We are a consumer garden brand, and our machines are made for us under contract. Our customers own small lawns and no longer want to mow them. They need a robotic lawn mower that works unattended inside a buried boundary wire, returns to its dock to charge and stops mowing when it rains. It should notice garden furniture before touching it, and stop at once when someone presses its stop control or lifts it.

It must use our existing dock and boundary wire. We restyle the range often, so body colours must be changeable without new moulds or large painted parts. Owners change blades and battery at home with ordinary tools. One person carries the mower to the shed with one hand.

| Need | Target or limit |
|---|---|
| Lawn | 400 m² |
| Running time on a charge | 1 h |
| Supply | 18 V battery, 42 W rated |
| Slope | 25 % |
| Driving speed | at least 0.25 m/s |
| Cutting width | at least 140 mm |
| Cutting height, set by hand | 25 to 50 mm or wider |
| Length x width x height | 500 x 430 x 230 mm at most |
| Mass | 8.5 kg at most |
| Weather | IP24, outdoors all season |
| Rough handling | 150 N on a pushed control, 5 N m on a turned one, 5 N m at a blocked drive wheel |
| Safety | EN 50636-2-107 |
| Dock | two 6 mm pins, 94 mm apart, 91 mm above ground; 24 V, 1.5 A |
| Volume | 40,000 a year |
| Cost ex works, without dock | 170 EUR |

**Design reasoning**

**What the slope and the lawn ask for**

I size the drive at the mass limit. On a 25 % slope, 8.5 kg weighs 83 N, of which 20 N pull downhill. I assume that long grass drags with 0.15 of the weight, another 12.5 N. The mower then needs about 33 N at the ground. On wheels 164 mm across that is 1.34 N m each, or 2.7 N m when one wheel does all the work in a turn.

For the lawn, a 160 mm cut at 0.31 m/s covers about 180 m² an hour. With threefold overlap, 400 m² takes nearly seven hours of cutting, spread over several charges. That suits a machine that works every day, so one small disc is enough.

**Two driven wheels, and a disc between them and the casters**

Four driven wheels would climb better, but two more gearmotors don't fit the cost aim. I drive two rear wheels, steer by their difference and let two casters carry the nose. The disc's axis lies 134 mm ahead of the axle. The blade circle begins 119 mm behind the nose, to keep feet away from it. At the sides, skirts on the chassis reach down to 15 mm, below the lowest blade at 20 mm. They have ramped ends because they will touch uneven turf.

A 0.8 kg iron block sits in the nose, 236 mm ahead of the axle. It adds 0.8 x 9.81 x 236 / 246 = 7.5 N to the casters. Their stems drop when unloaded, and that is my lift signal, so a light nose could stop the mower on a climb. The block is dead mass, but cheap.

**Motors that miss the battery**

A 36 mm planetary gearmotor gives 0.9 N m at 110 rpm. Mounted straight on the axle it falls short of 1.34 N m, and its body would run into the battery bay. A final pair of 18 and 54 teeth, module 1.25, solves both. It gives about 2.45 N m after losses and 37 rpm, and it lifts the motor's centre to 101 mm, clear of the bay's roof. The one-wheel turn needs more than the rating but stays below the 5 N m peak.

The wheel gear is moulded acetal and runs in grease against a steel pinion. At 5 N m its teeth carry 148 N, and 148 / (8 x 1.25 x 0.41) gives 36 MPa, which acetal bears for short periods. The 10 mm axle runs in two sealed 6900 bearings, 32 mm apart between centres. Their seats are bored after the glass-filled PA6 case is moulded, because a moulded seat alone isn't round enough. A lip seal and an O-ring keep water out where the drive passes the chassis wall.

**Raising a spinning disc inside 230 mm**

The blade motor drives the disc directly: 0.1 N m at 3,500 rpm is 37 W. Three swinging blades fold back when they hit a stone; a rigid bar would pass the blow to the shaft.

The whole motor must move up and down. A screw stacked above it would add roughly the motor's 51 mm to a machine 206 mm high, which breaks the limit. So the motor sits inside the screw, in a cup with a six-start thread of 42 mm lead. Two keys stop the cup from turning, and a drum round it turns with the dial. The full 35 mm takes 300 degrees, less than one turn, so a plain scale round the dial shows the height and no sensor is needed. A steel leaf clicks over 36 ribs, 1.17 mm of height apart. A rubber wiper cleans the cup where it passes the chassis floor.

**Stopping, seeing and charging**

The stop key floats on two springs, so it should trip wherever it is pressed. It and both casters carry magnets, read through closed walls by three identical Hall boards. That needs no openings for switches and only one board design. Raising the tail by its handle keeps the casters loaded, so the disc runs on. Before release the mower must get a sensor that stops the disc wherever the tail is raised. A tilt limit can't do this, because driving down a 25 % slope tilts the mower as much as raising its drive wheels by 60 mm. It has to be worked out how the drives, which are screwed fast to the tub, can show that their wheels have lost their load.

A floating bumper with switches would add moving parts all round the nose. I fix the bumper and read collisions from the wheel motors' current. Two ultrasonic pods look ahead for furniture. Coils in the nose follow the boundary wire, and two steel pins in the dial's well sense rain.

Sprung steel strips behind two sockets meet the dock's pins. The battery is five lithium cells in series, 5 x 3.6 = 18 V and 3.0 Ah. Cells of 2.0 Ah in the same size cost less, but 36 Wh / 42 W is only 51 minutes. A second row of cells would run longer, but cost and bay room speak against it.

**Pieces and moulds**

At 40,000 a year moulds pay for nearly everything. The chassis tub is PP with 30 % glass and carries the drum's guide, the caster towers and the board pillars in one piece. The cover and both side panels are ASA, coloured right through, because it stands sun without paint. The panels are separate, so a new colour needs only new granulate. Of the moulded pieces, only the trim, the dial and the stop key's frame are painted.

Metal stays where loads are concentrated: turned stainless axles, die-cast wheel hubs, and stamped and hardened blades. Motors, cells, bearings, O-rings, transducers and all screws but the blades' are bought.

**Wires, assembly and service**

The blade motor's leads leave through its cup's hollow keys and hang in loops that follow the lift. The cover's leads lie in folds, so it can be plugged in before it goes down. Nearly all leads end at one main board above the battery bay.

The drives are built on the bench and fitted from inside the tub, after the casters. Cup, drum, weight and boards follow, then wheels, the finished cover, guards, bumper and disc. Two pilots centre the cover before the dial enters the drum. The battery comes out from below after four hatch screws, and each blade after one.

**Check against the brief**

- Lawn: to be tested. At 1.2 A a charge takes 3.0 / 1.2 = 2.5 h, so a threefold pass needs some 20 hours with its five charges.
- Running time: met at the rated 42 W. 54 Wh / 42 W is 77 minutes; an hour needs an average below 54 W with new cells. That average, and what aged cells still hold, have to be measured.
- Supply: 18 V met. The 42 W is to be tested as a mowing average, since all three motors at their ratings draw about 74 W.
- Slope: torque met when driving straight, 2.45 against 1.34 N m; a one-wheel turn uses the motor's peak. Grip on wet grass and the load left on the casters are to be tested. So is holding at rest, because the motors brake only by shorting their windings.
- Speed: met, 0.31 m/s.
- Cutting width: met, 160 mm.
- Cutting height: met, 20 to 55 mm.
- Size: met, 440 x 384 x 206 mm.
- Mass: met, 7.4 kg. A handle at the tail, 100 mm wide, is there for carrying with one hand; whether it bears the 7.4 x 9.81 = 73 N is to be tested.
- IP24: to be tested. The cover squeezes its silicone rim gasket by 0.8 mm. A whole season outdoors needs a weathering test, above all for the unpainted bumper and stop key, which aren't ASA.
- 150 N on the stop key: to be tested, above all with a press at one end. A central press puts 2.3 MPa on its seat.
- 5 N m on the dial: to be tested. Without friction, 2π x 5 / 0.042 gives 750 N along the screw, which the ring over the drum must hold at the lower end. It is 2.5 mm of PP on four screws, so its bending between them has to be worked out first.
- 5 N m at a blocked wheel: to be tested. The gear teeth are the weak spot.
- EN 50636-2-107: missed as long as the disc runs on under a lifted tail. The rest is to be tested, above all blade stopping time and foot access.
- Dock: pin spacing, height and 24 V supply met. The sockets are 94 mm apart and 91 mm above ground, and charging takes 1.2 x 20.7 = 25 W, before losses, of the dock's 24 x 1.5 = 36 W.
- Restyling: met, with coloured panels and small painted parts.
- Home service: met, with a screwdriver for the hatch and a 3 mm hexagon key for the blades. The factory's blade screws go in with thread locker. If an owner forgot to renew it a blade could fly off, so the spare blades come with new screws that have a dry locking patch, and the manual says to throw the old ones away.
- Following the boundary wire, docking, stopping at a press anywhere on the stop key, and noticing furniture, rain and a lifted nose: to be tested.
- Stopping when the tail is lifted: missed.
- Volume: met as far as the processes go; moulding, stamping and heading suit 40,000 a year.
- Cost: not costed, so the 170 EUR stays open until parts, moulds and assembly are priced. Two driven wheels, the fixed bumper, the single row of cells and the shared Hall board serve it.

One change named above isn't in the model yet: it lacks the sensor for a raised tail.

design.py (build123d, millimetres) builds the pieces and their assembly, and ends with product, the parts list, where each made piece names the folder of its shop programs. Its other words: bodies: what moves as one, the first standing still; joins: how the copies of a body hold; joints: a tree, each at 0 in the pose drawn; holds_by: the pair that keeps a setting, or hand, or load; lifted: off the floor for this move; stops: copies that meet at the end of a range; couples: gears, screws, belts and cables; rolls: how it runs on the floor; springs: their two ends; cables: drawn only; order: each copy with the way it comes from, and how far; show: about six seconds of the product at work; along: threaded on before the wire is fixed; bends: pressed aside as the other moves; yearly: how many are made in a year; spec: the ratings, loads, sizes and flows of such a product; drives: what moves each axis. Part 1 of 4:

FILE: design.py
"""Robotic lawn mower for 400 m2: two driven rear wheels, two casters, a three-blade disc on a screw lift."""
import functools
import math

from build123d import *

# The nose points to -y, +x is the mower's left. Shells are drawn where they sit, all other pieces round their own origin.

# ---- Skin ----
SKIN, WALL = 3, 2.5  # cover and panels; small mouldings
SEAM_GAP, LEDGE_GAP = 0.5, 0.4
SHUT_OFF = 5  # the lean of edges beside which a mould's halves shut on each other
COVE, SMALL_COVE, ROOT = 1.5, 1, 0.6  # radii in the corners of thick and thin walls, and at the roots of ribs
SKIN_FOOT = 70
DECK = [  # y, height beside the hood, hood's half width, its step, its crown
    (-360, 106, 92, 4, 3), (-335, 118, 94, 4.5, 3), (-300, 132, 97, 5, 2.5), (-270, 142, 100, 5.5, 2), (-240, 153, 102, 5.5, 2),
    (-200, 165, 104, 5, 2), (-150, 175, 105, 4.5, 2), (-100, 181, 105, 4, 2), (-50, 184, 104, 3.5, 2), (0, 184, 103, 3, 2),
    (40, 182, 101, 3, 2), (96, 175, 98, 3, 2)]
FLANK = [  # y, shoulder x and its drop below the deck, belly x and z, x at the skin's foot
    (-360, 110, 5, 113, 88, 115), (-335, 123, 7, 127, 93, 131), (-320, 132, 7, 139, 98, 145), (-290, 141, 6, 151, 107, 158),
    (-250, 149, 5, 161, 118, 168), (-200, 154, 5, 168, 129, 177), (-150, 158, 5, 173, 138, 185), (-126, 162, 6, 176, 141, 188),
    (-96, 176, 10, 187, 143, 195), (-60, 182, 13, 191, 144, 197), (-20, 183, 14, 191, 146, 197), (20, 179, 15, 186, 147, 192),
    (60, 172, 15, 178, 147, 184), (96, 164, 13, 168, 145, 174)]
CREASE_WIDTH = 8
NOSE = [(0, -353, 900), (87, -349, 4), (93, -344, 4), (140, -331, 0), (230, -300, 0), (230, 140, 0)]  # half outline at the skin's foot
NOSE_LEAN = 10
TAIL = [(0, -400, 0), (230, -400, 0), (230, 46, 0), (128, 83, 60), (60, 88, 300)]
TAIL_BREAK, TAIL_LEAN, TAIL_BEVEL = 166, 1.5, 22
SPINE = [  # y, top height, half width at the top and at the foot
    (-285, 138, 63, 69), (-267, 149.5, 62, 71), (-232, 171, 54, 75), (-219, 178, 51, 76), (-190, 186, 54, 79), (-154, 191, 59, 81),
    (-120, 195, 62, 82), (-70, 198, 63, 81), (-20, 200, 62, 78), (20, 200, 60, 74), (60, 198, 56, 68), (80, 197, 54, 66)]
SPINE_END, SPINE_END_LEAN = 71, 18
COVER_EDGE = [(0, -339, 900), (88, -335, 30), (125.5, -321, 0), (135, -266, 300), (143, -190, 700), (145, -115, 700), (138, -5, 700), (129, 76, 0), (129, 100, 0)]
PANEL_SPLIT = 125.5  # where front panel and side panels meet
HEM = [(-360, 85, 0), (-322, 87, 100), (-129, 117, 8), (-116, 131, 8), (-62, 129, 40), (62, 160, 20), (100, 168, 0)]  # side panels' lower edge, y and z
SKIRT_Z = 104  # cover's lower edge at the tail
TRIM = [(0, -265, 900), (68, -263, 12), (76, -190, 600), (79, -113, 2), (65, -123, 2), (62, -180, 400), (56, -230, 12), (0, -232, 900)]
TRIM_THICK, TRIM_SINK, TAPE = 1.4, 0.5, 0.08
PORT = [(0, 70, 0), (84, 70, 0), (73, 113, 10)]  # charging recess, x and z
PORT_Y, PORT_RIM_Y, PORT_RIM = -344, -349.5, 3
SOCKET_X, SOCKET_Z, SOCKET_SIZE = 47, 91, (28, 13)  # for the dock's two 6 mm pins

# ---- Bumper and guards ----
BUMPER_FOOT, BUMPER_WALL = 23, 3.5
BUMPER_LOW = [(0, -353, 1500), (98, -351, 4), (104, -348, 4), (135, -343, 60), (174, -320, 36), (182, -200, 0)]
BUMPER_SHOULDER = [(0, -352, 1500), (88, -350, 4), (94, -347, 4), (134, -341, 90), (172, -318, 36), (179, -200, 0)]
BUMPER_TOP = [(0, -349, 1500), (86, -347, 4), (92, -342, 4), (127, -333, 80), (153, -308, 30), (168, -200, 0)]
BUMPER_RAKE, SHOULDER_Z, LEDGE_Z = 0.15, 75, 80.5  # the ledge rises toward the rear; heights at the nose
BUMPER_END = [(-272, 100), (-219, 23)]  # slanted rear edge, y and z
BUMPER_FACET = (171, 16)  # the bevel along it: x at the edge, and its angle
GROOVES, GROOVE_SIZE, GROOVE_END = (42, 53, 64), (3, 1), -304
BEAM = [(0, 10, 0), (101, 10, 0), (85, 48, 4)]  # opening under the centre beam, x and z
COMB_TEETH, COMB_PITCH = 12, 13.5
BUMPER_RIBS, BUMPER_TAB = (-298, -278), 95
GUARD = [(-236, 30, 6), (-138, 30, 6), (-131, 115, 4), (-258, 95, 4), (-258, 66, 6)]  # y and z
GUARD_X, GUARD_SWEEP, GUARD_BACK = 162, 4, 140  # face, its angle in plan, inner edge
GUARD_SCREWS, GUARD_POCKET, GUARD_LINE = [(-216, 81), (-161, 81)], (11, 8.5), 68

# ---- Pods ----
POD_X, POD_Y, POD_Z = 104, -190, 178
POD = [(-190, 20, 9, 194), (-160, 19, 9, 194), (-120, 16.5, 8, 193), (-90, 13, 6, 192), (-70, 10, 4, 191)]  # y, half width at the belly and the top, height
POD_WALL, POD_GATE = 2, 192.7  # the height at which its front edge is gated
SCOOP = [(0, -255, 0), (11, -255, 3), (13, -200, 60), (13, -184, 30), (10, -163, 4), (0, -163, 0)]  # floor outline about the pod's middle
SCOOP_Z, SCOOP_LEAN = 155, 18
POD_SCREWS, POD_SEAT, POD_LEAD_Y = (-147, -128), 184, -174
POD_FACE = [(0, -22.8, 0), (12.6, -22.8, 2), (19.8, -0.5, 6), (9, 16.5, 6)]  # about the transducer
SONAR_D, SONAR_LONG, SLEEVE_D, SLEEVE_FRONT = 16, 11, 20, 3.5
SONAR_AT, SONAR_Z = (102, -91), 168.5  # the left pod's board, which hangs in the dry under the cover

# ---- Controls ----
CUTTER_Y = -154  # axis of dial, drum and disc
WELL = [(0, -206, 0), (50, -206, 40), (50, -130, 50), (24, -94, 14), (0, -94, 0)]
WELL_Z = 183
DIAL_SKIRT, DIAL_GRIP, DIAL_TOP, DIAL_FLUTES = 86, 66, 19, 8
DIAL_STEM, DIAL_KEY, DIAL_HEX = 24, 17, 16  # the stem, the hexagon in it and that in the drum
MASTER_CORNER, HEX_LEAD, HEX_DEEP = 11, 2, 11.5  # radius of the corner that lets each hexagon in one way only, lead-in, the drum's socket
KEYPAD_Y, KEYPAD_SIZE, KEYPAD_SEAT, KEYPAD_TOP = -42, (72, 48), 189, 200.5
KEYS = [(x, y) for y in (-11, 8) for x in (-22, 0, 22)]
LAMPS = [(x, 19) for x in (-21, -7, 7, 21)]
KEYPAD_RIM, KEYPAD_SCREWS = 1.9, [(x, y) for x in (-30, 0, 30) for y in (-30.5, 30.5)] + [(-42.5, 0), (42.5, 0)]
STOP_Y, STOP_SIZE, STOP_TOP = 29, (86, 48), 206
BEZEL_SIZE, BEZEL_TOP, STOP_FLOOR = (104, 64), 202.5, 187
BEZEL_NOTCH = (26, 1.2)  # wide, deep
STOP_BASE, STOP_TRAVEL, STOP_LIP, STOP_PLAY, STOP_MAGNET = 195, 4.5, (62, 3, 2), 0.3, (10, 3)  # the lips: wide, reach, thick
STOP_SPRINGS, BEZEL_SCREWS = ([(-x, STOP_Y), (x, STOP_Y)] for x in (28, 47))
RAIN_PINS = [(-7, -102), (7, -102)]

# ---- Tail ----
SWITCH_AT, SWITCH_Y, COLLAR_D = (-86, 78), 69, 34  # x and z; a blank cover matches its collar on the left
FINS, FIN_PITCH, FIN_DEEP, FIN_FOOT = 8, 12.8, 11, 41  # the comb that braces the handle

# ---- Wheels ----
AXLE_Y, WHEEL_D, WHEEL_X, WHEEL_WIDE = -20, 164, 149.5, 33
AXLE_Z = WHEEL_D / 2
LUGS, LUG_HIGH, TREAD, SPOKES, CAP_D = 18, 5, 6.5, 5, 42

# ---- Thread-forming screws: thread, pilot, clearance, boss ----
BIG, SMALL = (3.5, 2.7, 4, 7.5), (2.9, 2.3, 3.3, 6.2)

# ---- Cutting heights ----
CUT_LOW, CUT_HIGH = 20, 55

# ---- Chassis tub ----
TUB = [(0, -326, 0), (122, -326, 32), (122, 70, 20), (62, 70, 10), (50, 50, 10), (0, 50, 0)]
TUB_WALL, BAY_Z, FLOOR_Z, FLANGE_Z, RIM_Z = 3, 38, 72, 100, 110
BAY_FRONT, CUTTER_ROOM, CUTTER_SIDES = -98, 92, 50
FLOOR_RIBS = ((-64, 64), (-217, 33))  # at x and at y
SKIRT_X, SKIRT_ENDS, SKIRT_FOOT, SKIRT_RAMP = 112, (-226, -64), CUT_LOW - 5, 12  # walls beside the disc, which reach below the blades
LIP_GAP, HANDLE_Y, HANDLE_HALF, LAND_DRAFT = 3, 82, 50, 0.6
GASKET_TOP, GASKET_SQUEEZE, GASKET_GRIP = 3.6, 0.8, 4  # silicone of 30 Shore A
COVER_SCREWS = [(s * x, y) for s in (1, -1) for x, y in ((130.5, -262), (130.5, -118), (122.5, 70.5))]
COVER_PILOTS, PILOT_HIGH = COVER_SCREWS[1::3], 11  # cups on two chimneys, which centre the cover before the dial meets the drum
NOSE_SCREWS = [(54, -295), (-54, -295)]  # inside the gasket, so they have sealing washers
PANEL_TABS, TAB_X, TAB_WIDE, TAB_WEB, BOSS_DROP = (-232, -160, -75, 45), 128, 14, 6, 17
BUMPER_EARS, BUMPER_EAR_Z, BUMPER_TABS = [(134, -286), (-134, -286)], 92, [(40, -312), (-40, -312)]
FRONT_SCREWS, FRONT_SEAT = [(76, -332), (-76, -332)], 91  # driven from below, outside the gasket
INLETS = [(8.5, 91), (-8.5, 91)]  # x and z
CONTACT_ROOT, CONTACT_SEAT, CONTACT_WIDE, STRIP, STRIP_BEND = 17, -334, 9, 0.4, 1.6
CONTACT_LONG, CONTACT_SET, CONTACT_STROKE = 46, 4.8, 3  # the sprung arm's reach, its step toward the socket, and how far the dock's pin can push it
VENT_AT = (90, 50)
BATTERY_Y, BATTERY_ROOM, BATTERY_ROOF, CELL_D, CELL_LONG = -4, (78, 71), 74.2, 18.4, 68  # the lead's slack lies beside the pack
BATTERY_SOCKET = (-22.3, -16, 26.5)  # its mouth, on the pack
BATTERY_LEAD, HATCH_SCREWS = (-26, 10), [(x, y) for x in (-32, 32) for y in (-45, 45)]
WEIGHT_Y, WEIGHT_SIZE, WEIGHT_SCREWS = -256, (96, 66, 20), [(-43, 0), (43, 0)]
WEIGHT_DRAW = 1.3  # the bosses end this far under the weight's top, so that the washers clamp even a low casting
TRAY_Y, TRAY_Z, TRAY_SIZE, TRAY_POSTS = -7, 130, (202, 100), [(24, -28), (-24, -28), (64, 33), (-64, 33)]

# ---- Boards: sizes, screw holes, and where each socket stands ----
PCB = 1.6
MAIN_SIZE, MAIN_RISE, MAIN_HOLES = (196, 94), 10, [(x, y) for x in (-92, 0, 92) for y in (-41, 41)]
MAIN_SOCKETS = {"lift left": (79, -38), "loop": (60, -38), "hall": (38, -38), "wheel left": (16, -38), "wheel right": (-16, -38), "blade": (-38, -37), "lift right": (-78, -38),
                "charge": (-89, -3), "battery": (-76, 38), "pod right": (-50, 39), "rain": (-33, 39), "stop": (-16, 39), "keypad": (24, 39), "pod left": (56, 39)}
LOOP_Y, LOOP_Z, LOOP_SIZE, LOOP_HOLES = -311, 104, (196, 18), [(x, 0) for x in (-90, -26, 26, 90)]
HALL_OUTLINE, HALL_HOLES, HALL_SOCKET = (27, 36, 12), [(-9, 16), (9, 16)], (0, 25)  # wide, long, middle; the sensor is at the origin
KEYPAD_BOARD, KEYPAD_SOCKET = (94, 69), (0, -19.5)
SONAR_BOARD, SONAR_HOLES, SONAR_SOCKETS = (30, 52), [(0, -22), (0, 22)], {"transducer": (0, -14), "main": (0, 14)}

# ---- Wheel drive: z runs outward from the motor's flange ----
MOTOR_FACE, DRIVE_TILT, PAD_X = 88, 25, 118
MODULE, PINION_TEETH, GEAR_TEETH, GEAR_Z, GEAR_WIDE = 1.25, 18, 54, 6, 8
BACKLASH, GEAR_HUB, GEAR_WEB = 0.1, (18, 12), 3  # the hub across and high
GEAR_CENTRES = MODULE * (PINION_TEETH + GEAR_TEETH) / 2
CASE_RADII, CASE_DEEP, CASE_SCREWS = (39.5, 22), 16, [(30, 32.5), (30, -32.5), (-42, 0)]
MOUNT_R, MOUNT_ANGLES = 26, (0, 140, -140)  # from the motor's side
MOTOR_D, MOTOR_GEARBOX, MOTOR_LONG, MOTOR_PILOT, MOTOR_CIRCLE = 36, 38, 64, 22, 28  # 36 mm planetary gearmotor's flange
SHAFT_D, SHAFT_FLAT = 8, 7
AXLE_D, AXLE_COLLAR, AXLE_THREAD, AXLE_STEP, AXLE_END = 10, 12, 6, 57, 74
BEARING_D, BEARING_WIDE, BEARING_Z = 22, 6, (-2, 30)  # 6900
BEARING_SEAT, ANVIL_D = BEARING_D - 0.08, 18  # bored after moulding; the opening behind it
SEAL_Z, SEAL_WIDE, SPIGOT_D = 38.3, 7, 27
PIN_D, PIN_LONG, PIN_Z = 3, 20, (13, 50)
WHEEL_Z, WHEEL_WEB, WHEEL_WALL = WHEEL_X - MOTOR_FACE, 8.5, 3.5
WHEEL_SEAT = WHEEL_Z - WHEEL_WALL / 2
NOSE_LONG = WHEEL_WALL + 0.25  # the hub's nose stands proud of the wheel's web, so the washer always seats on metal
WHEEL_HEX, WHEEL_HEX_LONG, WHEEL_HEX_DRAFT, WHEEL_NOSE, WHEEL_HUB_BORE = 19, 12.75, 1.5, 12, AXLE_D + 0.05

# ---- Cutter and height screw ----
BLADE_Z = (CUT_LOW + CUT_HIGH) / 2
CUP_RISE, CUP_D, CUP_HIGH, CUP_FLOOR = 16.5, 76, 99.5, 3  # its underside stands CUP_RISE above the blades
CUP_Z = BLADE_Z + CUP_RISE
CUP_TRACK, TRACK_DRAFT = 43.5, 0.55  # the seamless wall that the wiper runs on
KEY_WIDE, KEY_HIGH, KEY_Z, KEY_REACH, LEG_WIDE = {1: 17, -1: 19}, 9, 50, 46, 9  # the keys differ, so the cup goes in one way
LEAD, STARTS, THREAD_HIGH, THREAD_ROOT, THREAD_FLANK, THREAD_FROM = 42, 6, 2.5, 4.6, 25, 56
MASTER_LUG = 0.5  # more on each flank of one lug and its groove, so the drum takes one start only
DIAL_TURN = (CUT_HIGH - CUT_LOW) / LEAD * 360
GUIDE_TOP, GUIDE_BORE, CUP_SEAL_Z, CUP_SEAL_SEAT, CUP_SEAL_HIGH = 126, 82.4, 74, 82, 5
SEAL_RING_Z = CUP_SEAL_Z + CUP_SEAL_HIGH
DRUM_HIGH, DRUM_D, DRUM_FLANGE, DRUM_RIBS, LUG_Z, LUG_ARC = 49, 86.8, 96, 36, 6, 56
RING_Z, RING_CIRCLE, RING_ANGLES = 129.3, 110, (45, 135, 225, 315)
LEAF_ANGLE, LEAF_X, LEAF_ARM, LEAF_NOSE = 18, 47.4, (5, 13), (42.6, 20)  # the nose's radius and angle
LEAF_REST, LEAF_REST_Y, LEAF_REST_DRAFT = (6, 2, 8), -5, 0.6  # the rib behind the leaf's arm: deep, thick, high
SPINDLE_D, SPINDLE_LONG, SPINDLE_PILOT, SPINDLE_CIRCLE, SPINDLE_SHAFT = 52, 44, 16, 42, 10  # blade motor's flange; its shaft steps down to 8 for the hub
SHIELD_D, SHIELD_CIRCLE = 176, 62
HUB_D, HUB_CIRCLE, HUB_SPIGOT, HUB_Z, HUB_HIGH, HUB_RECESS, HUB_WASHER = 32, 23, 12, 7.5, 8, (17.5, 1.5), 1.6
DISC_D, DISC_Z, PIVOT_CIRCLE, BLADES = 132, 1.3, 108, 3
BLADE_SIZE, BLADE_HOLE, BLADE_TAIL, BLADE_BEVEL = (35, 18, 0.6), 6.4, 9.5, 20
PIVOT_HEAD, PIVOT_SHOULDER, PIVOT_THREAD, PIVOT_RELIEF = (9, 2.6), 6, (4, 6), (3, 1.1)

# ---- Casters ----
CASTERS = [(100, -286), (-100, -286)]
CASTER_D, CASTER_WIDE, TRAIL, CASTER_DROP = 58, 26, 20, 6
FORK_GAP, FORK_HALF, FORK_TOP, FORK_BOSS = 28, 17.5, 71, 57
STEM_D, STEM_SEAT, STEM_TOP, TOWER_TOP, CASTER_CAP_Z = 8, 7, 103, 92, 108.5
STEM_PLAY, TOWER_BORE = 0.2, 9.95  # the play that is left once the bushes are pressed in
TOWER_D, SEAL_LEAD = 15.4, (1.5, 20)  # the lead-in for the cap's O-ring, long and its angle, ISO 3601-2
CASTER_PIN, CASTER_PIN_HEAD = 6, (10, 2)
STEM_CLIP, PIN_CLIP, CLIP_PLAY = (7, 14, 0.9), (5, 11, 0.7), 0.1  # DIN 6799: groove, outside, thickness
CLIP_Z = TOWER_TOP + 1 + CASTER_DROP
MAGNET = (6, 3)

# ---- Seals of leads and screws ----
GROMMET, LEAD_D = (8, 3, 5), 2.5  # hole, panel and bore; the leads that come in from outside
BATTERY_GROMMET = (20, 3, 15)  # the harness's plugs pass it
SEAL_WASHER, MOTOR_WASHER = 0.5, 0.8


# ======== Shapes that the pieces are built from ========
def tan(degrees):
    return math.tan(math.radians(degrees))


def polar(radius, degrees, x=0, y=0):
    return x + radius * math.cos(math.radians(degrees)), y + radius * math.sin(math.radians(degrees))


def along(rows, y):
    """A table's values at y, on curves through its rows that never overshoot."""
    k = max(0, min(sum(r[0] <= y for r in rows) - 1, len(rows) - 2))
    h = rows[k + 1][0] - rows[k][0]
    t, out = (y - rows[k][0]) / h, []
    for i in range(1, len(rows[0])):
        rates = [(b[i] - a[i]) / (b[0] - a[0]) for a, b in zip(rows, rows[1:])]
        slopes = [rates[0], *(2 * p * q / (p + q) if p * q > 0 else 0 for p, q in zip(rates, rates[1:])), rates[-1]]
        out.append((1 + 2 * t) * (1 - t) ** 2 * rows[k][i] + t * (1 - t) ** 2 * h * slopes[k] + t * t * (3 - 2 * t) * rows[k + 1][i] + t * t * (t - 1) * h * slopes[k + 1])
    return out


def whole(half):
    """A symmetric outline of corners (x, y, radius) from its +x half."""
    keep = [p for p in half if p[0] or p[2]]
    return keep + [(-x, y, r) for x, y, r in reversed(keep) if x]


def oblong(wide, long, radius, x=0, y=0):
    return [(x + a * wide / 2, y + b * long / 2, radius) for a, b in ((1, -1), (1, 1), (-1, 1), (-1, -1))]


def inset(corners, by):
    """The outline moved inward, by one distance or by one for each side."""
    n = len(corners)
    by = by if isinstance(by, list) else [by] * n
    turn = math.copysign(1, sum(a[0] * b[1] - a[1] * b[0] for a, b in zip(corners, corners[1:] + corners[:1])))
    ways = [Vector(b[0] - a[0], b[1] - a[1]).normalized() for a, b in zip(corners, corners[1:] + corners[:1])]
    out = []
    for k, (x, y, r) in enumerate(corners):
        u, v = ways[k - 1], ways[k]
        bend = u.cross(v).Z
        move = (v * by[k - 1] - u * by[k]) * (turn / bend) if abs(bend) > 1e-9 else Vector(-v.Y, v.X) * turn * by[k]
        out.append((x + move.X, y + move.Y, r and max(r - math.copysign(1, bend) * turn * (by[k - 1] + by[k]) / 2, 0.4)))
    return out


def rounded(corners, place, blend=False):
    """A closed wire through the corners, each with its radius; with blend, the number is the length of a soft blend."""
    points, runs = [place(x, y) for x, y, _ in corners], []
    for k, p in enumerate(points):
        u, v, r = (points[k - 1] - p).normalized(), (points[(k + 1) % len(points)] - p).normalized(), corners[k][2]
        half = math.radians(u.get_angle(v)) / 2
        back = r if blend or not r else r / math.tan(half)
        a, b = p + u * back, p + v * back
        runs.append((a, b, r and (Edge.make_bezier(a, p, b) if blend else Edge.make_three_point_arc(a, p + (u + v).normalized() * (r / math.sin(half) - r), b))))
    edges = []
    for (_, end, curve), (start, _, _) in zip(runs, runs[1:] + runs[:1]):
        edges += [curve] * bool(curve) + [Edge.make_line(end, start)] * ((end - start).length > 1e-6)
    return Wire(edges)


def level(corners, z, on=Plane.XY):
    return rounded(corners, lambda x, y: on.from_local_coords((x, y, z)))


SIDE = Plane.YZ  # outlines in y and z, heights along x
FRONT = Plane.XZ  # outlines in x and z, heights along -y
CUT, KEEP = Mode.SUBTRACT, Mode.INTERSECT


class Prism(BasePartObject):
    """An outline at height z0, extruded to z1; it narrows that way by the draft."""

    def __init__(self, corners, z0, z1, draft=1.0, on=Plane.XY, mode=Mode.ADD):
        if draft:
            solid = Solid.make_loft([level(corners, z0, on), level(inset(corners, abs(z1 - z0) * tan(draft)), z1, on)], ruled=True)
        else:
            solid = Solid.extrude(Face(level(corners, z0, on)), on.z_dir * (z1 - z0))
        super().__init__(solid, mode=mode)


class Post(BasePartObject):
    """A round of diameter d at height z0, extruded to z1, at one place or at several; it narrows that way by the draft."""

    def __init__(self, d, z0, z1, draft=0.0, at=(0, 0), on=Plane.XY, mode=Mode.ADD):
        high = abs(z1 - z0)
        feet = [Plane(on.from_local_coords((*p, z0)), on.x_dir, on.z_dir * math.copysign(1, z1 - z0)) for p in (at if isinstance(at, list) else [at])]
        super().__init__(Compound([Solid.make_cone(d / 2, d / 2 - high * tan(draft), high, f) if draft else Solid.make_cylinder(d / 2, high, f) for f in feet]), mode=mode)


def cone(tip_d, root, tip, draft=1.0, **where):
    """A drafted round that is sized at its tip."""
    Post(tip_d + 2 * abs(tip - root) * tan(draft), root, tip, draft, **where)


def pilots(size, mouth, floor, **where):
    """Drafted holes for thread-forming screws; they have their size half way down."""
    Post(size[1] + abs(floor - mouth) * tan(0.6), mouth, floor, 0.6, **where)


def bosses(size, root, tip, deep, **where):
    """Screw bosses with their pilot holes, which open at the tip."""
    cone(size[3], root, tip, 0.6, **where)
    pilots(size, tip, tip - math.copysign(deep, tip - root), mode=CUT, **where)


def edges_at(part, z):
    return part.edges().filter_by(lambda edge: all(abs((edge @ t).Z - z) < 1e-3 for t in (0, 0.5, 1)))


def edges_on(part, outline):
    return part.edges().filter_by(lambda edge: outline.distance_to(edge @ 0.5) < 1e-3)


def footed(corners, root, tip, draft, radius):
    """A drafted wall or boss that runs out into its floor with that radius."""
    with BuildPart() as wall:
        Prism(corners, root, tip, draft)
        Prism(inset(corners, -radius - 0.1), root, root - math.copysign(0.5, tip - root), 0)
        fillet(edges_on(wall, level(corners, root)), radius)
    return wall.part


def pocket(corners, mouth, floor, draft, radius):
    """A drafted hollow with that radius round its floor."""
    with BuildPart() as hollow:
        Prism(corners, mouth, floor, draft)
        fillet(edges_at(hollow, floor), radius)
    return hollow.part


def hexagon(flats, radius=0.5):
    return [(*polar(flats / math.sqrt(3), 60 * k), radius) for k in range(6)]


def keyed_hexagon(flats):
    (x, y, _), *others = hexagon(flats, 1)
    return [(x, y, MASTER_CORNER), *others]


def circle_of(diameter, count, start=0, x=0, y=0):
    return [polar(diameter / 2, start + 360 * k / count, x, y) for k in range(count)]


def moved(points, x, y):
    return [(p[0] + x, p[1] + y, *p[2:]) for p in points]


def band(line, thick, radius):
    """The section of a strip that is bent along a centre line, with that inside radius."""
    ways = [Vector(b[0] - a[0], b[1] - a[1]).normalized() for a, b in zip(line, line[1:])]
    sides = []
    for side in (1, -1):
        run = []
        for p, u, v in zip(line, ways[:1] + ways, ways + ways[-1:]):
            out, turn = Vector(-u.Y - v.Y, u.X + v.X) * (side * thick / 2 / (1 + u.dot(v))), u.cross(v).Z * side
            run.append((p[0] + out.X, p[1] + out.Y, 0 if abs(turn) < 1e-9 else radius + thick * (turn < 0)))
        sides += run[::side]
    return sides


def gear_face(teeth, backlash):
    """Involute teeth of 20 degrees, the first on +x."""
    pitch = MODULE * teeth / 2
    base, root, tip = pitch * math.cos(math.radians(20)), pitch - 1.25 * MODULE, pitch + MODULE
    involute = lambda r: math.degrees(math.tan(a := math.acos(min(base / r, 1))) - a)
    half = lambda r: 90 / teeth - math.degrees(backlash / 2 / pitch) + involute(pitch) - involute(r)
    radii, edges = [max(base, root), pitch, tip], []
    for k in range(teeth):
        mid = 360 * k / teeth
        rise, fall = ([polar(r, mid + s * half(r)) for r in radii] for s in (-1, 1))
        edges += [Edge.make_three_point_arc(*rise), Edge.make_line(rise[-1], fall[-1]), Edge.make_three_point_arc(*fall[::-1])]
        floor = [fall[0], *([polar(root, mid + half(root)), polar(root, mid + 360 / teeth - half(root))] * (root < base)), polar(radii[0], mid + 360 / teeth - half(radii[0]))]
        edges += [Edge.make_line(a, b) for a, b in zip(floor, floor[1:])]
    return Face(Wire(edges))


def helical(section, arc):
    """A section of corners (radius, z), carried through an arc about +x along the height screw's helix."""
    angles = [arc * (k / 8 - 0.5) for k in range(9)]
    return Solid.make_loft([Wire.make_polygon([(*polar(r, a), z + LEAD * a / 360) for r, z in section]) for a in angles])


class Turned(BasePartObject):
    """A section of corners (radius, z) or (radius, z, fillet), revolved about z."""

    def __init__(self, *corners, mode=Mode.ADD):
        super().__init__(Solid.revolve(Face(level([(*p, 0)[:3] for p in corners], 0, FRONT)), 360, Axis.Z), mode=mode)


def swept(section, y0, y1, count, depth):
    """A smooth body along y through section(y), lying depth under that surface."""
    wires = []
    for k in range(count):
        y = y0 + (y1 - y0) * k / (count - 1)
        here, ahead, behind, by = section(y), section(y + 2), section(y - 2), []
        for i, a in enumerate(here):
            j = (i + 1) % len(here)
            across = Vector(a[1] - here[j][1], here[j][0] - a[0]).normalized()
            slope = sum(across.dot(Vector(ahead[m][0] - behind[m][0], ahead[m][1] - behind[m][1])) for m in (i, j)) / 8
            floor = a[1] == here[j][1] == min(p[1] for p in here)
            by.append(-depth if floor else depth * math.hypot(1, slope))
        wires.append(rounded([(*p[:2], q[2]) for p, q in zip(inset(here, by), here)], lambda x, z: Vector(x, y, z), blend=True))
    return Solid.make_loft(wires)


# ======== The skin: cover, side panels and front panel are cut from it ========
def deck_z(y):
    return along(DECK, y)[0]


def skin_section(y):
    z, hood, step, crown = along(DECK, y)
    shoulder, drop, belly, belly_z, foot = along(FLANK, y)
    run = shoulder - hood
    return whole([(0, z + step + 2 * crown, 0.85 * hood), (hood - CREASE_WIDTH, z + step, 2.5), (hood, z, 2.5), (hood + 0.55 * run, z - 0.12 * drop, 0.22 * run),
                  (shoulder, z - drop, 2.5), (belly, belly_z, 5), (foot, SKIN_FOOT, 0)])


@functools.cache
def hull(depth):
    return swept(skin_section, DECK[0][0], DECK[-1][0], 24, depth)


@functools.cache
def skin(depth, nose=True):
    """The upper body, or what lies depth under its surface."""
    tail = inset(whole(TAIL), depth)
    waist = inset(tail, (TAIL_BREAK - SKIN_FOOT) * tan(TAIL_LEAN))
    with BuildPart() as body:
        add(hull(depth))
        if nose:
            Prism(inset(whole(NOSE), depth - 6 * tan(NOSE_LEAN)), SKIN_FOOT - 6, 205, NOSE_LEAN, mode=KEEP)
        add(Solid.make_loft([level(tail, SKIN_FOOT - 6), level(waist, TAIL_BREAK - depth / 5), level(inset(waist, 40 * tan(TAIL_BEVEL)), TAIL_BREAK + 40)], ruled=True), mode=KEEP)
    return body.part


def spine_section(y):
    top, narrow, wide = along(SPINE, y)
    z, _, step, _ = along(DECK, y)
    rise = max(top - z - step - 1, 0.6 * (wide - narrow))
    return whole([(0, top + 0.5, 0.4 * narrow), (narrow, top - 0.5, 7 if y < -240 else max(3, 7 - (y + 240) / 20)), (wide + (wide - narrow) * 9 / rise, top - rise - 9.5, 0)])


@functools.cache
def spine(depth):
    """The raised middle that carries dial, keypad and stop key."""
    end = SPINE_END - depth / math.cos(math.radians(SPINE_END_LEAN))
    with BuildPart() as body:
        add(swept(spine_section, SPINE[0][0], SPINE[-1][0], 34, depth))
        Prism([(end + 25 * tan(SPINE_END_LEAN), 160, 0), (end - 25 * tan(SPINE_END_LEAN), 210, 0), (120, 210, 0), (120, 160, 0)], -120, 120, 0, SIDE, CUT)
    return body.part


POD_POSTS = [(s * POD_X, y) for s in (1, -1) for y in POD_SCREWS]


@functools.cache
def cover_body(depth, deck=skin):
    """Skin and spine with their wells."""
    with BuildPart() as body:
        add(deck(depth))
        add(spine(depth))
        Prism(inset(whole(WELL), -0.8 * depth), WELL_Z - depth, 205, -12, mode=CUT)
        Prism(inset(oblong(*BEZEL_SIZE, 6, 0, STOP_Y), -depth - 0.3), STOP_FLOOR - depth, 205, -1, mode=CUT)
        Prism(inset(oblong(8, 30, 2, 0, SPINE_END), -depth), STOP_FLOOR - depth, 205, -3, mode=CUT)  # drain
        with Locations((POD_X, 0, 0), (-POD_X, 0, 0)):
            Prism(inset(whole(SCOOP), -0.7 * depth), SCOOP_Z - depth, 182, -SCOOP_LEAN, mode=CUT)
        cone(13 - 2 * depth, 165, POD_SEAT - depth, at=POD_POSTS)
    return body.part


def below_hem():
    return [*HEM, (HEM[-1][0], 0, 0), (HEM[0][0], 0, 0)]


def pod_section(y):
    belly, narrow, top = along(POD, y)
    z = deck_z(y)
    waist = z + (top - z) * 0.38
    return whole([(0, top + 1, 0.4 * narrow), (narrow, top - 0.5, 0.4 * narrow), (belly, waist, 2), (belly + 1, z - 12, 0)])


@functools.cache
def pod_body(depth):
    """The left pod's fairing."""
    end = POD[-1][0] - 1.3 * depth
    with BuildPart() as body:
        with Locations((POD_X, 0, 0)):
            add(swept(pod_section, POD[0][0] - 2 * depth, POD[-1][0] + 2, 14, depth))
        Prism([(end + 2, 178, 0), (end - 18, 198, 0), (end + 20, 198, 0), (end + 20, 150, 0), (end + 2, 150, 0)], 60, 150, 0, SIDE, CUT)
    return body.part


def port(depth):
    return inset(whole(PORT), depth)


@functools.cache
def front_body(depth):
    """The skin's nose with the flat of the charging recess."""
    with BuildPart() as body:
        add(skin(depth))
        Prism(oblong(300, 80, 0, 0, -330), 50, 160, 0, mode=KEEP)
        Prism(port(1.5 - depth), -PORT_Y - depth, 365, -2, FRONT, CUT)
        Prism(port(1 + depth), -PORT_Y - depth, 325, -2, FRONT)
    return body.part


def ledge_z(y):
    return LEDGE_Z + BUMPER_RAKE * (y - BUMPER_SHOULDER[0][1])


def under_ledge(lift):
    return [(-400, ledge_z(-400) + lift, 0), (-250, ledge_z(-250) + lift, 0), (-250, 0, 0), (-400, 0, 0)]


def behind_bumper():
    (y0, z0), (y1, z1) = BUMPER_END
    return [(y0, z0, 0), (y1, z1, 0), (-100, z1, 0), (-100, 130, 0), (y0, 130, 0)]


@functools.cache
def bumper_body(depth):
    raked = lambda z: lambda x, y: Vector(x, y, z + ledge_z(y) - LEDGE_Z)
    rings = [(BUMPER_LOW, depth, lambda x, y: Vector(x, y, BUMPER_FOOT - depth)), (BUMPER_SHOULDER, depth, raked(SHOULDER_Z - 0.55 * depth)), (BUMPER_TOP, 0.45 * depth, raked(LEDGE_Z - depth))]
    opened = lambda half: whole([*half[:-1], (half[-1][0], half[-1][1] + 3 * depth, 0)])
    (y0, z0), (y1, z1) = BUMPER_END
    rearward = Vector(0, z0 - z1, y1 - y0).normalized() * tan(BUMPER_FACET[1])
    with BuildPart() as body:
        add(Solid.make_loft([rounded(inset(opened(half), by), place) for half, by, place in rings], ruled=True))
        for s in (1, -1):
            split(bisect_by=Plane((s * BUMPER_FACET[0], y1, z1), z_dir=rearward + (s, 0, 0)).offset(-depth), keep=Keep.BOTTOM)
    return body.part


def guard_body(depth):
    face = lambda y: GUARD_X - depth + (y - sum(p[0] for p in GUARD_SCREWS) / 2) * tan(GUARD_SWEEP)
    with BuildPart() as body:
        Prism([(y, z, max(r, depth)) for y, z, r in inset(GUARD, depth)], GUARD_BACK - depth, GUARD_X + 10, 2, SIDE)
        Prism([(face(-300), -300, 0), (200, -300, 0), (200, -100, 0), (face(-100), -100, 0)], 0, 150, 0, mode=CUT)
        for y, z in GUARD_SCREWS:
            Prism(inset(oblong(*GUARD_POCKET, 1, y, z), -0.8 * depth), GUARD_BACK + WALL - 1.2 * depth, GUARD_X + 12, -1, SIDE, CUT)
    return body.part


# ======== Outer pieces ========
def boss_tip(y):
    return round(deck_z(y) - BOSS_DROP)


def cover_edge_x(y):
    return next(a[0] + (b[0] - a[0]) * (y - a[1]) / (b[1] - a[1]) for a, b in zip(COVER_EDGE[2:], COVER_EDGE[3:]) if a[1] <= y <= b[1])


KEYPAD_POSTS = moved(KEYPAD_SCREWS, 0, KEYPAD_Y)
KEYPAD_BOARD_TOP = KEYPAD_SEAT - 1.5
STOP_SENSOR_POSTS, STOP_SENSOR_Z = [(x, STOP_Y - y) for x, y in HALL_HOLES], STOP_FLOOR - 5
SONAR_POSTS = [p for s in (1, -1) for p in moved(SONAR_HOLES, s * SONAR_AT[0], SONAR_AT[1])]
HANGERS = COVER_SCREWS + NOSE_SCREWS + [(s * TAB_X, y) for s in (1, -1) for y in PANEL_TABS]


def trim_bed(depth):
    """What lies that deep under the trim."""
    outline = Prism(inset(whole(TRIM), -1.5), 135, 210, 0, mode=Mode.PRIVATE)
    return (outline & spine(depth)) + (outline & hull(depth))


def gasket_wall():
    """Hangs from the cover and presses the rim gasket."""
    foot = RIM_Z + GASKET_TOP - GASKET_SQUEEZE
    with BuildPart() as wall:
        Prism(inset(whole(TUB), 0.6), foot, 204, -0.5)
        Prism(inset(whole(TUB), 2.4), foot, 204, 0.5, mode=CUT)
    return wall.part


def under_deck(depth):
    """The room under the skin, open at the nose. The corners at the gasket wall's root are broken, but no more: a thicker root would sink the gloss above it."""
    wall = gasket_wall()
    with BuildPart() as room:
        add(skin(depth, nose=False))
        add(wall, mode=CUT)
        chamfer(edges_on(room, wall.shell()).filter_by(lambda edge: (edge @ 0).Z > RIM_Z + GASKET_TOP < (edge @ 1).Z), SKIN / 4)
    return room.part


def make_top_cover():
    with BuildPart() as inside:  # what hangs from the skin
        add(gasket_wall())
        for x, y in HANGERS:
            cone(BIG[3], 204, boss_tip(y), 0.6, at=(x, y))
        for s in (1, -1):  # ribs tie the bosses to that wall
            for y in PANEL_TABS:
                Prism(oblong(6, 1.3, 0, s * (TAB_X - 4.5), y), boss_tip(y) + 0.5, 204, -0.6)
        for x, y in NOSE_SCREWS:
            Prism(oblong(1.6, y - TUB[0][1] - 3, 0, x, (y + TUB[0][1]) / 2), boss_tip(y) + 0.5, 204, -0.6)
        Prism(inset(oblong(*KEYPAD_SIZE, 6, 0, KEYPAD_Y), -KEYPAD_RIM), KEYPAD_SEAT, 204, -0.6)
        cone(SMALL[3], 204, KEYPAD_BOARD_TOP, 0.6, at=KEYPAD_POSTS)
        cone(SMALL[3], 204, SONAR_Z, 0.6, at=SONAR_POSTS)
        cone(SMALL[3], STOP_FLOOR, STOP_SENSOR_Z, at=STOP_SENSOR_POSTS)
        cone(7, WELL_Z, WELL_Z - 7, at=RAIN_PINS)
    with BuildPart() as outside:  # what stands in the wells
        Post(DIAL_STEM + 8, WELL_Z - 1, WELL_Z + 5, 1, (0, CUTTER_Y))  # rain collar round the dial's stem
        Post(4.2, STOP_FLOOR - 1, STOP_FLOOR + 4, 2, STOP_SPRINGS)
        Post(SMALL[3], STOP_FLOOR - 1, STOP_FLOOR + 5.5, 1, STOP_SENSOR_POSTS)
    with BuildPart() as holes:
        for x, y in HANGERS:
            pilots(BIG, boss_tip(y) - 1, boss_tip(y) + (20.5 if (x, y) in NOSE_SCREWS else 12.5), at=(x, y))  # cored up to the skin
        pilots(SMALL, KEYPAD_BOARD_TOP - 1, KEYPAD_BOARD_TOP + 8.6, at=KEYPAD_POSTS)
        for x, y in SONAR_POSTS:
            pilots(SMALL, SONAR_Z - 1, deck_z(y) - 2, at=(x, y))
        pilots(SMALL, STOP_SENSOR_Z - 1, STOP_SENSOR_Z + 8.6, at=STOP_SENSOR_POSTS)
        Post(SMALL[2], 175, 190, at=POD_POSTS + BEZEL_SCREWS)
        Post(GROMMET[0], 145, 158, at=[(POD_X, POD_LEAD_Y), (-POD_X, POD_LEAD_Y)])
        for s in (1, -1):  # room for the mark of the pod face's gate
            Prism(oblong(5, 3, 0.8, s * POD_X, POD_Y - 0.5), SCOOP_Z + 0.5, SCOOP_Z - 0.6, 5)
        Post(2.95, 170, 190, at=RAIN_PINS)
        Prism(inset(oblong(*KEYPAD_SIZE, 6, 0, KEYPAD_Y), -0.2), KEYPAD_SEAT - 1, 205, 1)
        Post(DIAL_STEM + 0.4, 175, 195, at=(0, CUTTER_Y))
        Post(DIAL_STEM + 3.5, 175, WELL_Z + 0.3, at=(0, CUTTER_Y))  # O-ring seat, with the light squeeze of a turning seal
        with Locations((0, CUTTER_Y, 0)), PolarLocations(DIAL_SKIRT / 2 + 3.5, 7, -90 - DIAL_TURN / 2, DIAL_TURN, endpoint=True):
            Prism(oblong(4, 1.2, 0), WELL_Z - 0.4, WELL_Z + 0.5, 0)  # height scale
    with BuildPart() as recess:
        Prism(inset(whole(TRIM), -0.3), 140, 205, 0)
        add(trim_bed(TRIM_SINK), mode=CUT)
    with BuildPart() as cover:
        add(cover_body(0))
        add(cover_body(SKIN, under_deck) - inside.part, mode=CUT)
        Prism(whole(COVER_EDGE), SKIRT_Z, 210, 0, mode=KEEP)
        add(outside.part)
        add([holes.part, recess.part], mode=CUT)
    return cover.part


def panel_tab(y):
    """A bracket on two webs that steps down from the side panel's edge and reaches in under the cover."""
    edge, z = cover_edge_x(y) + SEAM_GAP, boss_tip(y)
    foot = z - WALL - TAB_WEB
    with BuildPart() as webs:
        for s in (1, -1):
            Prism(oblong(64, 1.6, 0, TAB_X + 27.6, y + s * 5), foot, z + 25, -0.6)
        Prism([(edge + 3, foot - 0.5, 0), (edge + 60, foot - 0.5, 0), (edge + 60, z + 24, 0)], -y - TAB_WIDE, -y + TAB_WIDE, 0, FRONT, CUT)
    with BuildPart() as tab:
        Prism([(TAB_X - 5, z - WALL, 0), (edge + 2, z - WALL, 2), (edge + 2.6, z + 22, 0), (TAB_X - 5, z + 22, 0)], -y - TAB_WIDE, -y + TAB_WIDE, 0, FRONT)
        Prism(oblong(100, TAB_WIDE, 0, TAB_X, y), z - WALL, z + 22, -SHUT_OFF, mode=KEEP)
        add(webs.part)
        Prism(whole(COVER_EDGE), z, z + 26, -1, mode=CUT)
        Post(BIG[2], z - WALL, z, at=(TAB_X, y), mode=CUT)
    return tab.part


@functools.cache
def side_panel():
    with BuildPart() as tabs:
        add([panel_tab(y) for y in PANEL_TABS])
        add(hull(SKIN / 2), mode=KEEP)
    with BuildPart() as panel:
        Prism([(PANEL_SPLIT + SEAM_GAP / 2, -400, 0), (250, -400, 0), (250, 150, 0), (PANEL_SPLIT + SEAM_GAP / 2, 150, 0)], SKIN_FOOT + 5, 210, 0)
        Prism(inset(whole(COVER_EDGE), -SEAM_GAP), 0, 220, 0, mode=CUT)
        Prism(below_hem(), 0, 260, 0, SIDE, CUT)
        add(skin(0), mode=KEEP)
        add(skin(SKIN), mode=CUT)
        add(tabs.part)
    return panel.part


def make_left_side_panel():
    return side_panel()


def make_right_side_panel():
    with BuildPart() as panel:
        add(mirror(side_panel(), Plane.YZ, mode=Mode.PRIVATE))
    return panel.part


def make_top_trim():
    with BuildPart() as trim:
        Prism(whole(TRIM), 140, 205, 0)
        add(trim_bed(TRIM_SINK - TAPE - TRIM_THICK), mode=KEEP)
        add(trim_bed(TRIM_SINK - TAPE), mode=CUT)
    return trim.part


CONTACT_POSTS = [(s * CONTACT_ROOT, SOCKET_Z) for s in (1, -1)]
CONTACT_PEGS = [(s * (CONTACT_ROOT + 6.5), SOCKET_Z) for s in (1, -1)]


def make_front_panel():
    low, high = FRONT_SEAT - WALL, FLANGE_Z - COVE
    channel = whole([(6.2, low, 0.8), (6.2, high, 0), (4.3, high, 0), (4.3, FRONT_SEAT, 0)])
    with BuildPart() as inside:
        for x, y in FRONT_SCREWS:  # a bracket slides under each boss of the tub and butts on its wall
            Prism(inset(moved(channel, x, 0), -14 * tan(0.5)), 14 - y, 0.1 - TUB[0][1], 0.5, FRONT)
        cone(SMALL[3], 352, -CONTACT_SEAT, at=CONTACT_POSTS, on=FRONT)
        cone(3.4, 352, -CONTACT_SEAT, at=CONTACT_PEGS, on=FRONT)
        Post(2, 340, -CONTACT_SEAT - 1.5, at=CONTACT_PEGS, on=FRONT)
        for s in (1, -1):  # each contact's tip is sprung against a rib
            Prism(oblong(4, 2.6, 0, s * (CONTACT_ROOT + CONTACT_LONG + 0.4), SOCKET_Z + 1), 346, -CONTACT_SEAT + CONTACT_SET + STRIP / 2, 1, FRONT)
    with BuildPart() as panel:
        Prism(port(0), -PORT_Y - 2, -PORT_RIM_Y, 2, FRONT)  # frame round the charging recess
        Prism(port(PORT_RIM), -PORT_Y - 4, 365, -2, FRONT, CUT)
        add(front_body(0))
        add(front_body(SKIN) - inside.part, mode=CUT)
        with BuildPart(mode=CUT):
            Prism(inset(whole(COVER_EDGE), -SEAM_GAP), RIM_Z, 220, 0)
            Prism(under_ledge(LEDGE_GAP), -200, 200, 0, SIDE)
            Prism(oblong(300, 40, 0, 0, -296), 0, 220, 0)
        Prism(oblong(2 * PANEL_SPLIT - SEAM_GAP, 120, 0, 0, -340), 0, 220, 0, mode=KEEP)
        for s in (1, -1):
            Prism(oblong(*SOCKET_SIZE, 4, s * SOCKET_X, SOCKET_Z), -PORT_Y - 4, 355, -3, FRONT, CUT)
        Post(BIG[2], low - 1, FRONT_SEAT + 1, at=FRONT_SCREWS, mode=CUT)
        pilots(SMALL, -CONTACT_SEAT - 1, -CONTACT_SEAT + 7.5, at=CONTACT_POSTS, on=FRONT, mode=CUT)
    return panel.part


BUMPER_STEP = TUB[0][1] - 0.7  # where the centre tab drops under the tub's floor


def make_bumper():
    shoulder = SHOULDER_Z - 0.55 * BUMPER_WALL - LEDGE_Z
    with BuildPart() as grooves:
        for s in (1, -1):
            for z in GROOVES:
                Prism(oblong(90, GROOVE_SIZE[0], 0, s * 152, z), -GROOVE_END, 360, -0.5, FRONT)
        add(bumper_body(GROOVE_SIZE[1]), mode=CUT)
    with BuildPart() as ribs:
        with GridLocations(COMB_PITCH, 0, COMB_TEETH, 1):
            Prism(oblong(3, 13, 0.8, 0, -343), 84, BUMPER_FOOT + 3, 0.5)  # comb that lifts the grass
        Prism(oblong(BUMPER_TAB + 4, 3, 0, 0, BUMPER_STEP - 1.5), 86, FLOOR_Z - BUMPER_WALL, 0.5)
        cone(11, 100, BUMPER_EAR_Z - 4.5, at=BUMPER_EARS)
        with Locations(*[(s * 175, y) for s in (1, -1) for y in BUMPER_RIBS]):
            Prism(oblong(32, 2.6, 0), 100, 40, 0.5)
    with BuildPart() as room:
        add(bumper_body(BUMPER_WALL))
        fillet(room.edges().filter_by(lambda edge: all(abs((edge @ t).Z - ledge_z((edge @ t).Y) - shoulder) < 0.01 for t in (0, 1)) and (edge @ 0.5).Y < BUMPER_END[1][0]), COVE)
    with BuildPart() as bumper:
        add(bumper_body(0))
        add(room.part, mode=CUT)
        Prism(whole(BEAM), 335, 360, 0, FRONT, CUT)
        add(ribs.part & bumper_body(BUMPER_WALL / 2))
        Prism(inset(whole(TUB), -0.7), FLOOR_Z - 10, 120, -1, mode=CUT)
        Prism(behind_bumper(), -200, 200, 0, SIDE, CUT)
        Prism(oblong(BUMPER_TAB, 24, 0, 0, BUMPER_STEP + 10), FLOOR_Z - BUMPER_WALL, FLOOR_Z, 0)  # tab under the tub
        cone(9, BUMPER_EAR_Z - 3, BUMPER_EAR_Z, at=BUMPER_EARS)
        for z in (FLOOR_Z, ledge_z(BUMPER_STEP - 3) - BUMPER_WALL):  # both corners of the step to the tab
            fillet(bumper.edges().sort_by(lambda edge: (edge @ 0.5 - (0, BUMPER_STEP - 1.5, z)).length)[0], SMALL_COVE)
        Post(BIG[2], 60, 100, at=BUMPER_EARS + BUMPER_TABS, mode=CUT)
        add(grooves.part, mode=CUT)
    return bumper.part


@functools.cache
def side_guard():
    with BuildPart() as line:
        Prism(oblong(160, 1.5, 0, -190, GUARD_LINE), GUARD_X - 8, GUARD_X + 8, 0, SIDE)
        add(guard_body(0.6), mode=CUT)
    with BuildPart() as room:
        add(guard_body(SKIN))
        fillet(room.faces().sort_by(Axis.X).filter_by(Axis.X, tolerance=2 * GUARD_SWEEP)[-1].outer_wire().edges(), COVE)
        for y, z in GUARD_SCREWS:  # ribs that stand on the tub's webs
            Prism(oblong(1.8, 140, 0, y, z), GUARD_BACK, GUARD_X + 10, -0.5, SIDE, CUT)
    with BuildPart() as guard:
        add(guard_body(0))
        add(room.part, mode=CUT)
        add(line.part, mode=CUT)
        Post(BIG[2], GUARD_BACK - 1, GUARD_BACK + 5, at=GUARD_SCREWS, on=SIDE, mode=CUT)
    return guard.part


def make_left_side_guard():
    return side_guard()


def make_right_side_guard():
    with BuildPart() as guard:
        add(mirror(side_guard(), Plane.YZ, mode=Mode.PRIVATE))
    return guard.part

@functools.cache
def pod_housing():
    with BuildPart() as room:
        add(pod_body(POD_WALL))
        cone(SMALL[3], 198, POD_SEAT, 0.6, at=POD_POSTS[:2], mode=CUT)
    with BuildPart() as pod:
        add(pod_body(0))
        add(room.part, mode=CUT)
        add(hull(-0.2), mode=CUT)
        pilots(SMALL, POD_SEAT - 1, POD_SEAT + 7.3, at=POD_POSTS[:2], mode=CUT)
    return pod.part


def make_left_pod():
    return pod_housing()


def make_right_pod():
    with BuildPart() as pod:
        add(mirror(pod_housing(), Plane.YZ, mode=Mode.PRIVATE))
    return pod.part


def make_pod_face():
    """z points forward; its back lies on z = 0."""
    with BuildPart() as face:
        Prism(whole(POD_FACE), 0, WALL, 12)
        Turned((SLEEVE_D / 2, 0), (SLEEVE_D / 2 + 4, 0), (SLEEVE_D / 2 + 4, WALL), (SLEEVE_D / 2 + 2.5, 5, 0.6), (SLEEVE_D / 2, 5))
        Post(SLEEVE_D + 4, 0, -7, 1)
        Prism(oblong(5, 2, 0.5, 0, POD_GATE - POD_Z + 0.2), 0, 0.6, 5, mode=CUT)  # room for the mark of the pod's gate
        Turned((0, -7), (SLEEVE_D / 2 + 0.4, -7), (SLEEVE_D / 2 + 0.1, -6.5), (SLEEVE_D / 2 - 0.03, 0.5), (SLEEVE_D / 2 - 0.03, SLEEVE_FRONT), (SLEEVE_D / 2 - 1.2, SLEEVE_FRONT), (SLEEVE_D / 2 - 0.6, 5), (0, 5), mode=CUT)
    return face.part


def make_sonar_sleeve():
    """Keeps the transducer's ringing out of the shell."""
    bore, outside = SONAR_D / 2 - 0.2, SLEEVE_D / 2 + 0.25
    with BuildPart() as sleeve:
        Turned((bore, SLEEVE_FRONT), (outside, SLEEVE_FRONT), (outside, -9.5, 0.5), (SONAR_D / 2 - 1.5, -9.5), (SONAR_D / 2 - 1.5, 3 - SONAR_LONG), (bore, 3 - SONAR_LONG))
    return sleeve.part


# ======== Controls ========
DIAL_Z = WELL_Z + 0.2
COUPLING_TOP = WELL_Z - SKIN - 0.2


def dial_body(depth):
    grip, skirt = DIAL_GRIP / 2 - depth, DIAL_SKIRT / 2 - depth
    with BuildPart() as body:
        Turned((0, -depth), (skirt, -depth), (skirt - 0.3, 3.5 - depth * 0.8, 1), (grip + 0.3, 6 - depth * 0.9, 1), (grip - 2.2, DIAL_TOP - 2 - depth * 0.7, 2), (grip - 4.5 + depth * 0.3, DIAL_TOP - depth, 2), (0, DIAL_TOP - depth))
    return body.part


def make_height_dial():
    with BuildPart() as dial:
        add(dial_body(0))
        add(dial_body(2.8), mode=CUT)
        with PolarLocations(DIAL_GRIP / 2 + 14, DIAL_FLUTES, 22.5):
            Post(30, 7, DIAL_TOP + 1, -10, mode=CUT)  # finger flutes
        Turned((23, DIAL_TOP + 1), (23.4, DIAL_TOP - 0.5), (24.6, DIAL_TOP - 0.5), (25, DIAL_TOP + 1), mode=CUT)
        Prism(oblong(1.4, 7, 0.4, 0, 4.5 - DIAL_SKIRT / 2), 3, 6.4, 3)  # pointer
        Post(DIAL_STEM + 0.4, DIAL_TOP - 1, COUPLING_TOP - DIAL_Z, 0.6)  # stem, hexagon socket and boss
        fillet(dial.edges(Select.NEW), ROOT)
        add(pocket(keyed_hexagon(DIAL_KEY), COUPLING_TOP - DIAL_Z, DIAL_TOP - 2.8, 0.6, ROOT / 2), mode=CUT)
        Prism(inset(keyed_hexagon(DIAL_KEY), -ROOT), COUPLING_TOP - DIAL_Z, COUPLING_TOP - DIAL_Z + 1, 45, mode=CUT)
        bosses(BIG, DIAL_TOP - 1, COUPLING_TOP - DIAL_Z, 19.5)
    return dial.part


def make_dial_coupling():
    """Holds the dial from under the cover and plugs into the drum."""
    reach = GUIDE_TOP + DRUM_HIGH - HEX_DEEP + 1.3 - COUPLING_TOP
    with BuildPart() as coupling:
        Post(DIAL_STEM + 10, -WALL, 0)
        for flats, root, tip in ((DIAL_KEY - 0.2, 0, 10), (DIAL_HEX, -WALL, reach)):
            neck = tip - math.copysign(HEX_LEAD, tip)
            add(footed(keyed_hexagon(flats), root, neck, 0.8, ROOT))
            Prism(inset(keyed_hexagon(flats), abs(neck - root) * tan(0.8)), neck, tip, 25)
            Turned((0, tip), (5.3, tip), (5.15, root, SMALL_COVE), (0, root), mode=CUT)
        Post(BIG[2], -WALL, 0, mode=CUT)
    return coupling.part


def make_keypad():
    high, outline, gap = KEYPAD_TOP - KEYPAD_BOARD_TOP, oblong(*KEYPAD_SIZE, 6), KEYPAD_SEAT - KEYPAD_BOARD_TOP
    with BuildPart() as bead:  # the board presses only this against the cover
        Prism(inset(outline, 0.25 - KEYPAD_RIM), gap - 0.2, gap + 0.4, 25)
        Prism(inset(outline, -0.45), gap - 0.2, gap + 0.4, -25, mode=CUT)
    with BuildPart() as mat:
        Prism(inset(outline, -KEYPAD_RIM), 0, gap - 0.2, 0)
        add(bead.part)
        Prism(outline, 0, high, 1)
        for way in (1, -1):  # a second bead shuts the gap round the mat at its top
            Prism(inset(outline, -0.25), high - 3.2, high - 3.2 + way, 30)
        Prism(inset(outline, 2), 0, high - 1.5, 1, mode=CUT)
        with Locations(*KEYS):
            Prism(oblong(15, 11, 3), high, high + 0.8, 30)
            cone(4, high - 1, 5.4)  # plunger over its switch
        Post(4, high, high + 0.6, 30, LAMPS)
    return mat.part


def make_stop_key():
    """Floats on its springs, so that it trips wherever it is pressed. Its rim lies on z = 0."""
    top, stop = STOP_TOP - STOP_BASE, STOP_FLOOR + STOP_TRAVEL - STOP_BASE
    with BuildPart() as room:
        Prism(inset(oblong(*STOP_SIZE, 5), 2.1), -3, top - 2.2, 3)
        with GridLocations(7, 0, 2, 1):
            Prism(oblong(1.6, STOP_SIZE[1], 0), top - 1, 0.5, 0.6, mode=CUT)
        with GridLocations(0, 12, 1, 2):
            Prism(oblong(STOP_SIZE[0], 1.6, 0), top - 1, 0.5, 0.6, mode=CUT)
        fillet(edges_at(room, top - 2.2), SMALL_COVE)
    with BuildPart() as key:
        Prism(oblong(*STOP_SIZE, 5), 0, top, 3)
        fillet(key.edges().group_by(Axis.Z)[-1], 2.5)
        Prism(oblong(STOP_LIP[0], STOP_SIZE[1] + 2 * STOP_LIP[1], 1), 0, STOP_LIP[2], 0)  # lips, ribs, pegs and magnet seat
        add(room.part, mode=CUT)
        cone(4, top - 1, top - 7, at=moved(STOP_SPRINGS, 0, -STOP_Y))
        cone(STOP_MAGNET[0] + 3.6, top - 1, stop)
        Post(STOP_MAGNET[0] + 0.15, stop, stop + STOP_MAGNET[1] + 0.2, mode=CUT)
        Post(STOP_MAGNET[0] - 1, stop, top - 2.2, 1, mode=CUT)
    return key.part


BEZEL_DRAIN = (8, 2)  # wide, high


def bezel_drain(reach=4):
    return Prism(oblong(BEZEL_DRAIN[0], reach + 4, 0, 0, (BEZEL_SIZE[1] + reach - 4) / 2), 0, BEZEL_DRAIN[1], 3, mode=Mode.PRIVATE)


def make_stop_bezel():
    high, (x, y) = BEZEL_TOP - STOP_FLOOR, (size / 2 + STOP_PLAY for size in STOP_SIZE)
    with BuildPart() as bezel:
        Prism(oblong(*BEZEL_SIZE, 6), 0, high, 1)
        chamfer(bezel.edges().group_by(Axis.Z)[-1], 1.2)
        Prism(oblong(BEZEL_NOTCH[0], 8, 3, 0, -BEZEL_SIZE[1] / 2), high - BEZEL_NOTCH[1], high + 1, -35, mode=CUT)
        add(pocket(inset(oblong(*BEZEL_SIZE, 6), 2), 0, high - WALL, 1, SMALL_COVE), mode=CUT)
        bosses(SMALL, high - 1, 0, high - WALL, at=moved(BEZEL_SCREWS, 0, -STOP_Y))
        with GridLocations(2 * x + 7.5, 28, 2, 2):  # these ribs guide the key's rim
            Prism(oblong(7.5, 1.6, 0), high - WALL, 1, 0.5)
        with GridLocations(STOP_LIP[0] + 8, 2 * y + 6.5, 2, 2):
            Prism(oblong(1.6, 6.5, 0), high - WALL, 1, 0.5)
        with GridLocations(STOP_LIP[0] - 6, 2 * y + 7, 2, 2):  # and its lips come up against these
            Prism(oblong(2, 6, 0), high - 1, STOP_BASE + STOP_LIP[2] - STOP_FLOOR, 0.5)
        Prism(inset(oblong(*STOP_SIZE, 5), -2 * STOP_PLAY), high - WALL, high + 1, 0, mode=CUT)
        add(bezel_drain(), mode=CUT)
    return bezel.part


STOP_SPRING = (7, 0.7, STOP_TOP - 2.2 - STOP_FLOOR, 20)  # outside, wire, fitted, free


def make_stop_spring():
    with BuildPart() as spring:
        Post(STOP_SPRING[0], 0, STOP_SPRING[2])
        Post(STOP_SPRING[0] - 2 * STOP_SPRING[1], 0, STOP_SPRING[2], mode=CUT)
    return spring.part


RAIN_PIN = [(0, 2), (2.6, 2), (3, 1.6), (3, 0), (1.5, 0), (1.5, -12.6), (1.1, -13), (0, -13)]


def make_rain_electrode():
    with BuildPart() as pin:
        Turned(*RAIN_PIN)
    return pin.part


CONTACT_LINE = [(-12, STRIP / 2), (12, STRIP / 2), (18, -CONTACT_SET), (CONTACT_LONG, -CONTACT_SET)]  # along the strip from its screw; minus is toward the socket
CONTACT_HOLES = [(0, SMALL[2]), (6.5, 2.2), (-8.5, 2)]  # screw, peg, wire


def make_charging_contact():
    with BuildPart() as contact:
        Prism(band(CONTACT_LINE, STRIP, STRIP_BEND), -CONTACT_WIDE / 2, CONTACT_WIDE / 2, 0, FRONT)
        for x, d in CONTACT_HOLES:
            Post(d, -1, 1, at=(x, 0), mode=CUT)
    return contact.part


# ======== Chassis ========
FLOOR_TOP = FLOOR_Z + TUB_WALL
RING_POSTS = [polar(RING_CIRCLE / 2, a, 0, CUTTER_Y) for a in RING_ANGLES]
CAP_POSTS = [p for c in CASTERS for p in moved(HALL_HOLES, *c)]
HATCH_POSTS, WEIGHT_POSTS, LOOP_POSTS = moved(HATCH_SCREWS, 0, BATTERY_Y), moved(WEIGHT_SCREWS, 0, WEIGHT_Y), moved(LOOP_HOLES, 0, LOOP_Y)
MOUNT_BOSSES = [polar(MOUNT_R, a) for a in MOUNT_ANGLES]
MOUNT_HOLES = [polar(MOUNT_R, 180 - DRIVE_TILT + a, AXLE_Y, AXLE_Z) for a in MOUNT_ANGLES]  # y and z
MOUNT_SEAT = TUB[1][0] + 0.6
PILLARS = [(RING_POSTS, FLOOR_Z, RING_Z, BIG), (TRAY_POSTS[:2], BATTERY_ROOF, TRAY_Z, BIG), (TRAY_POSTS[2:], BAY_Z, TRAY_Z, BIG), (CAP_POSTS, FLOOR_Z, CASTER_CAP_Z, SMALL), (LOOP_POSTS, FLOOR_Z, LOOP_Z, SMALL)]
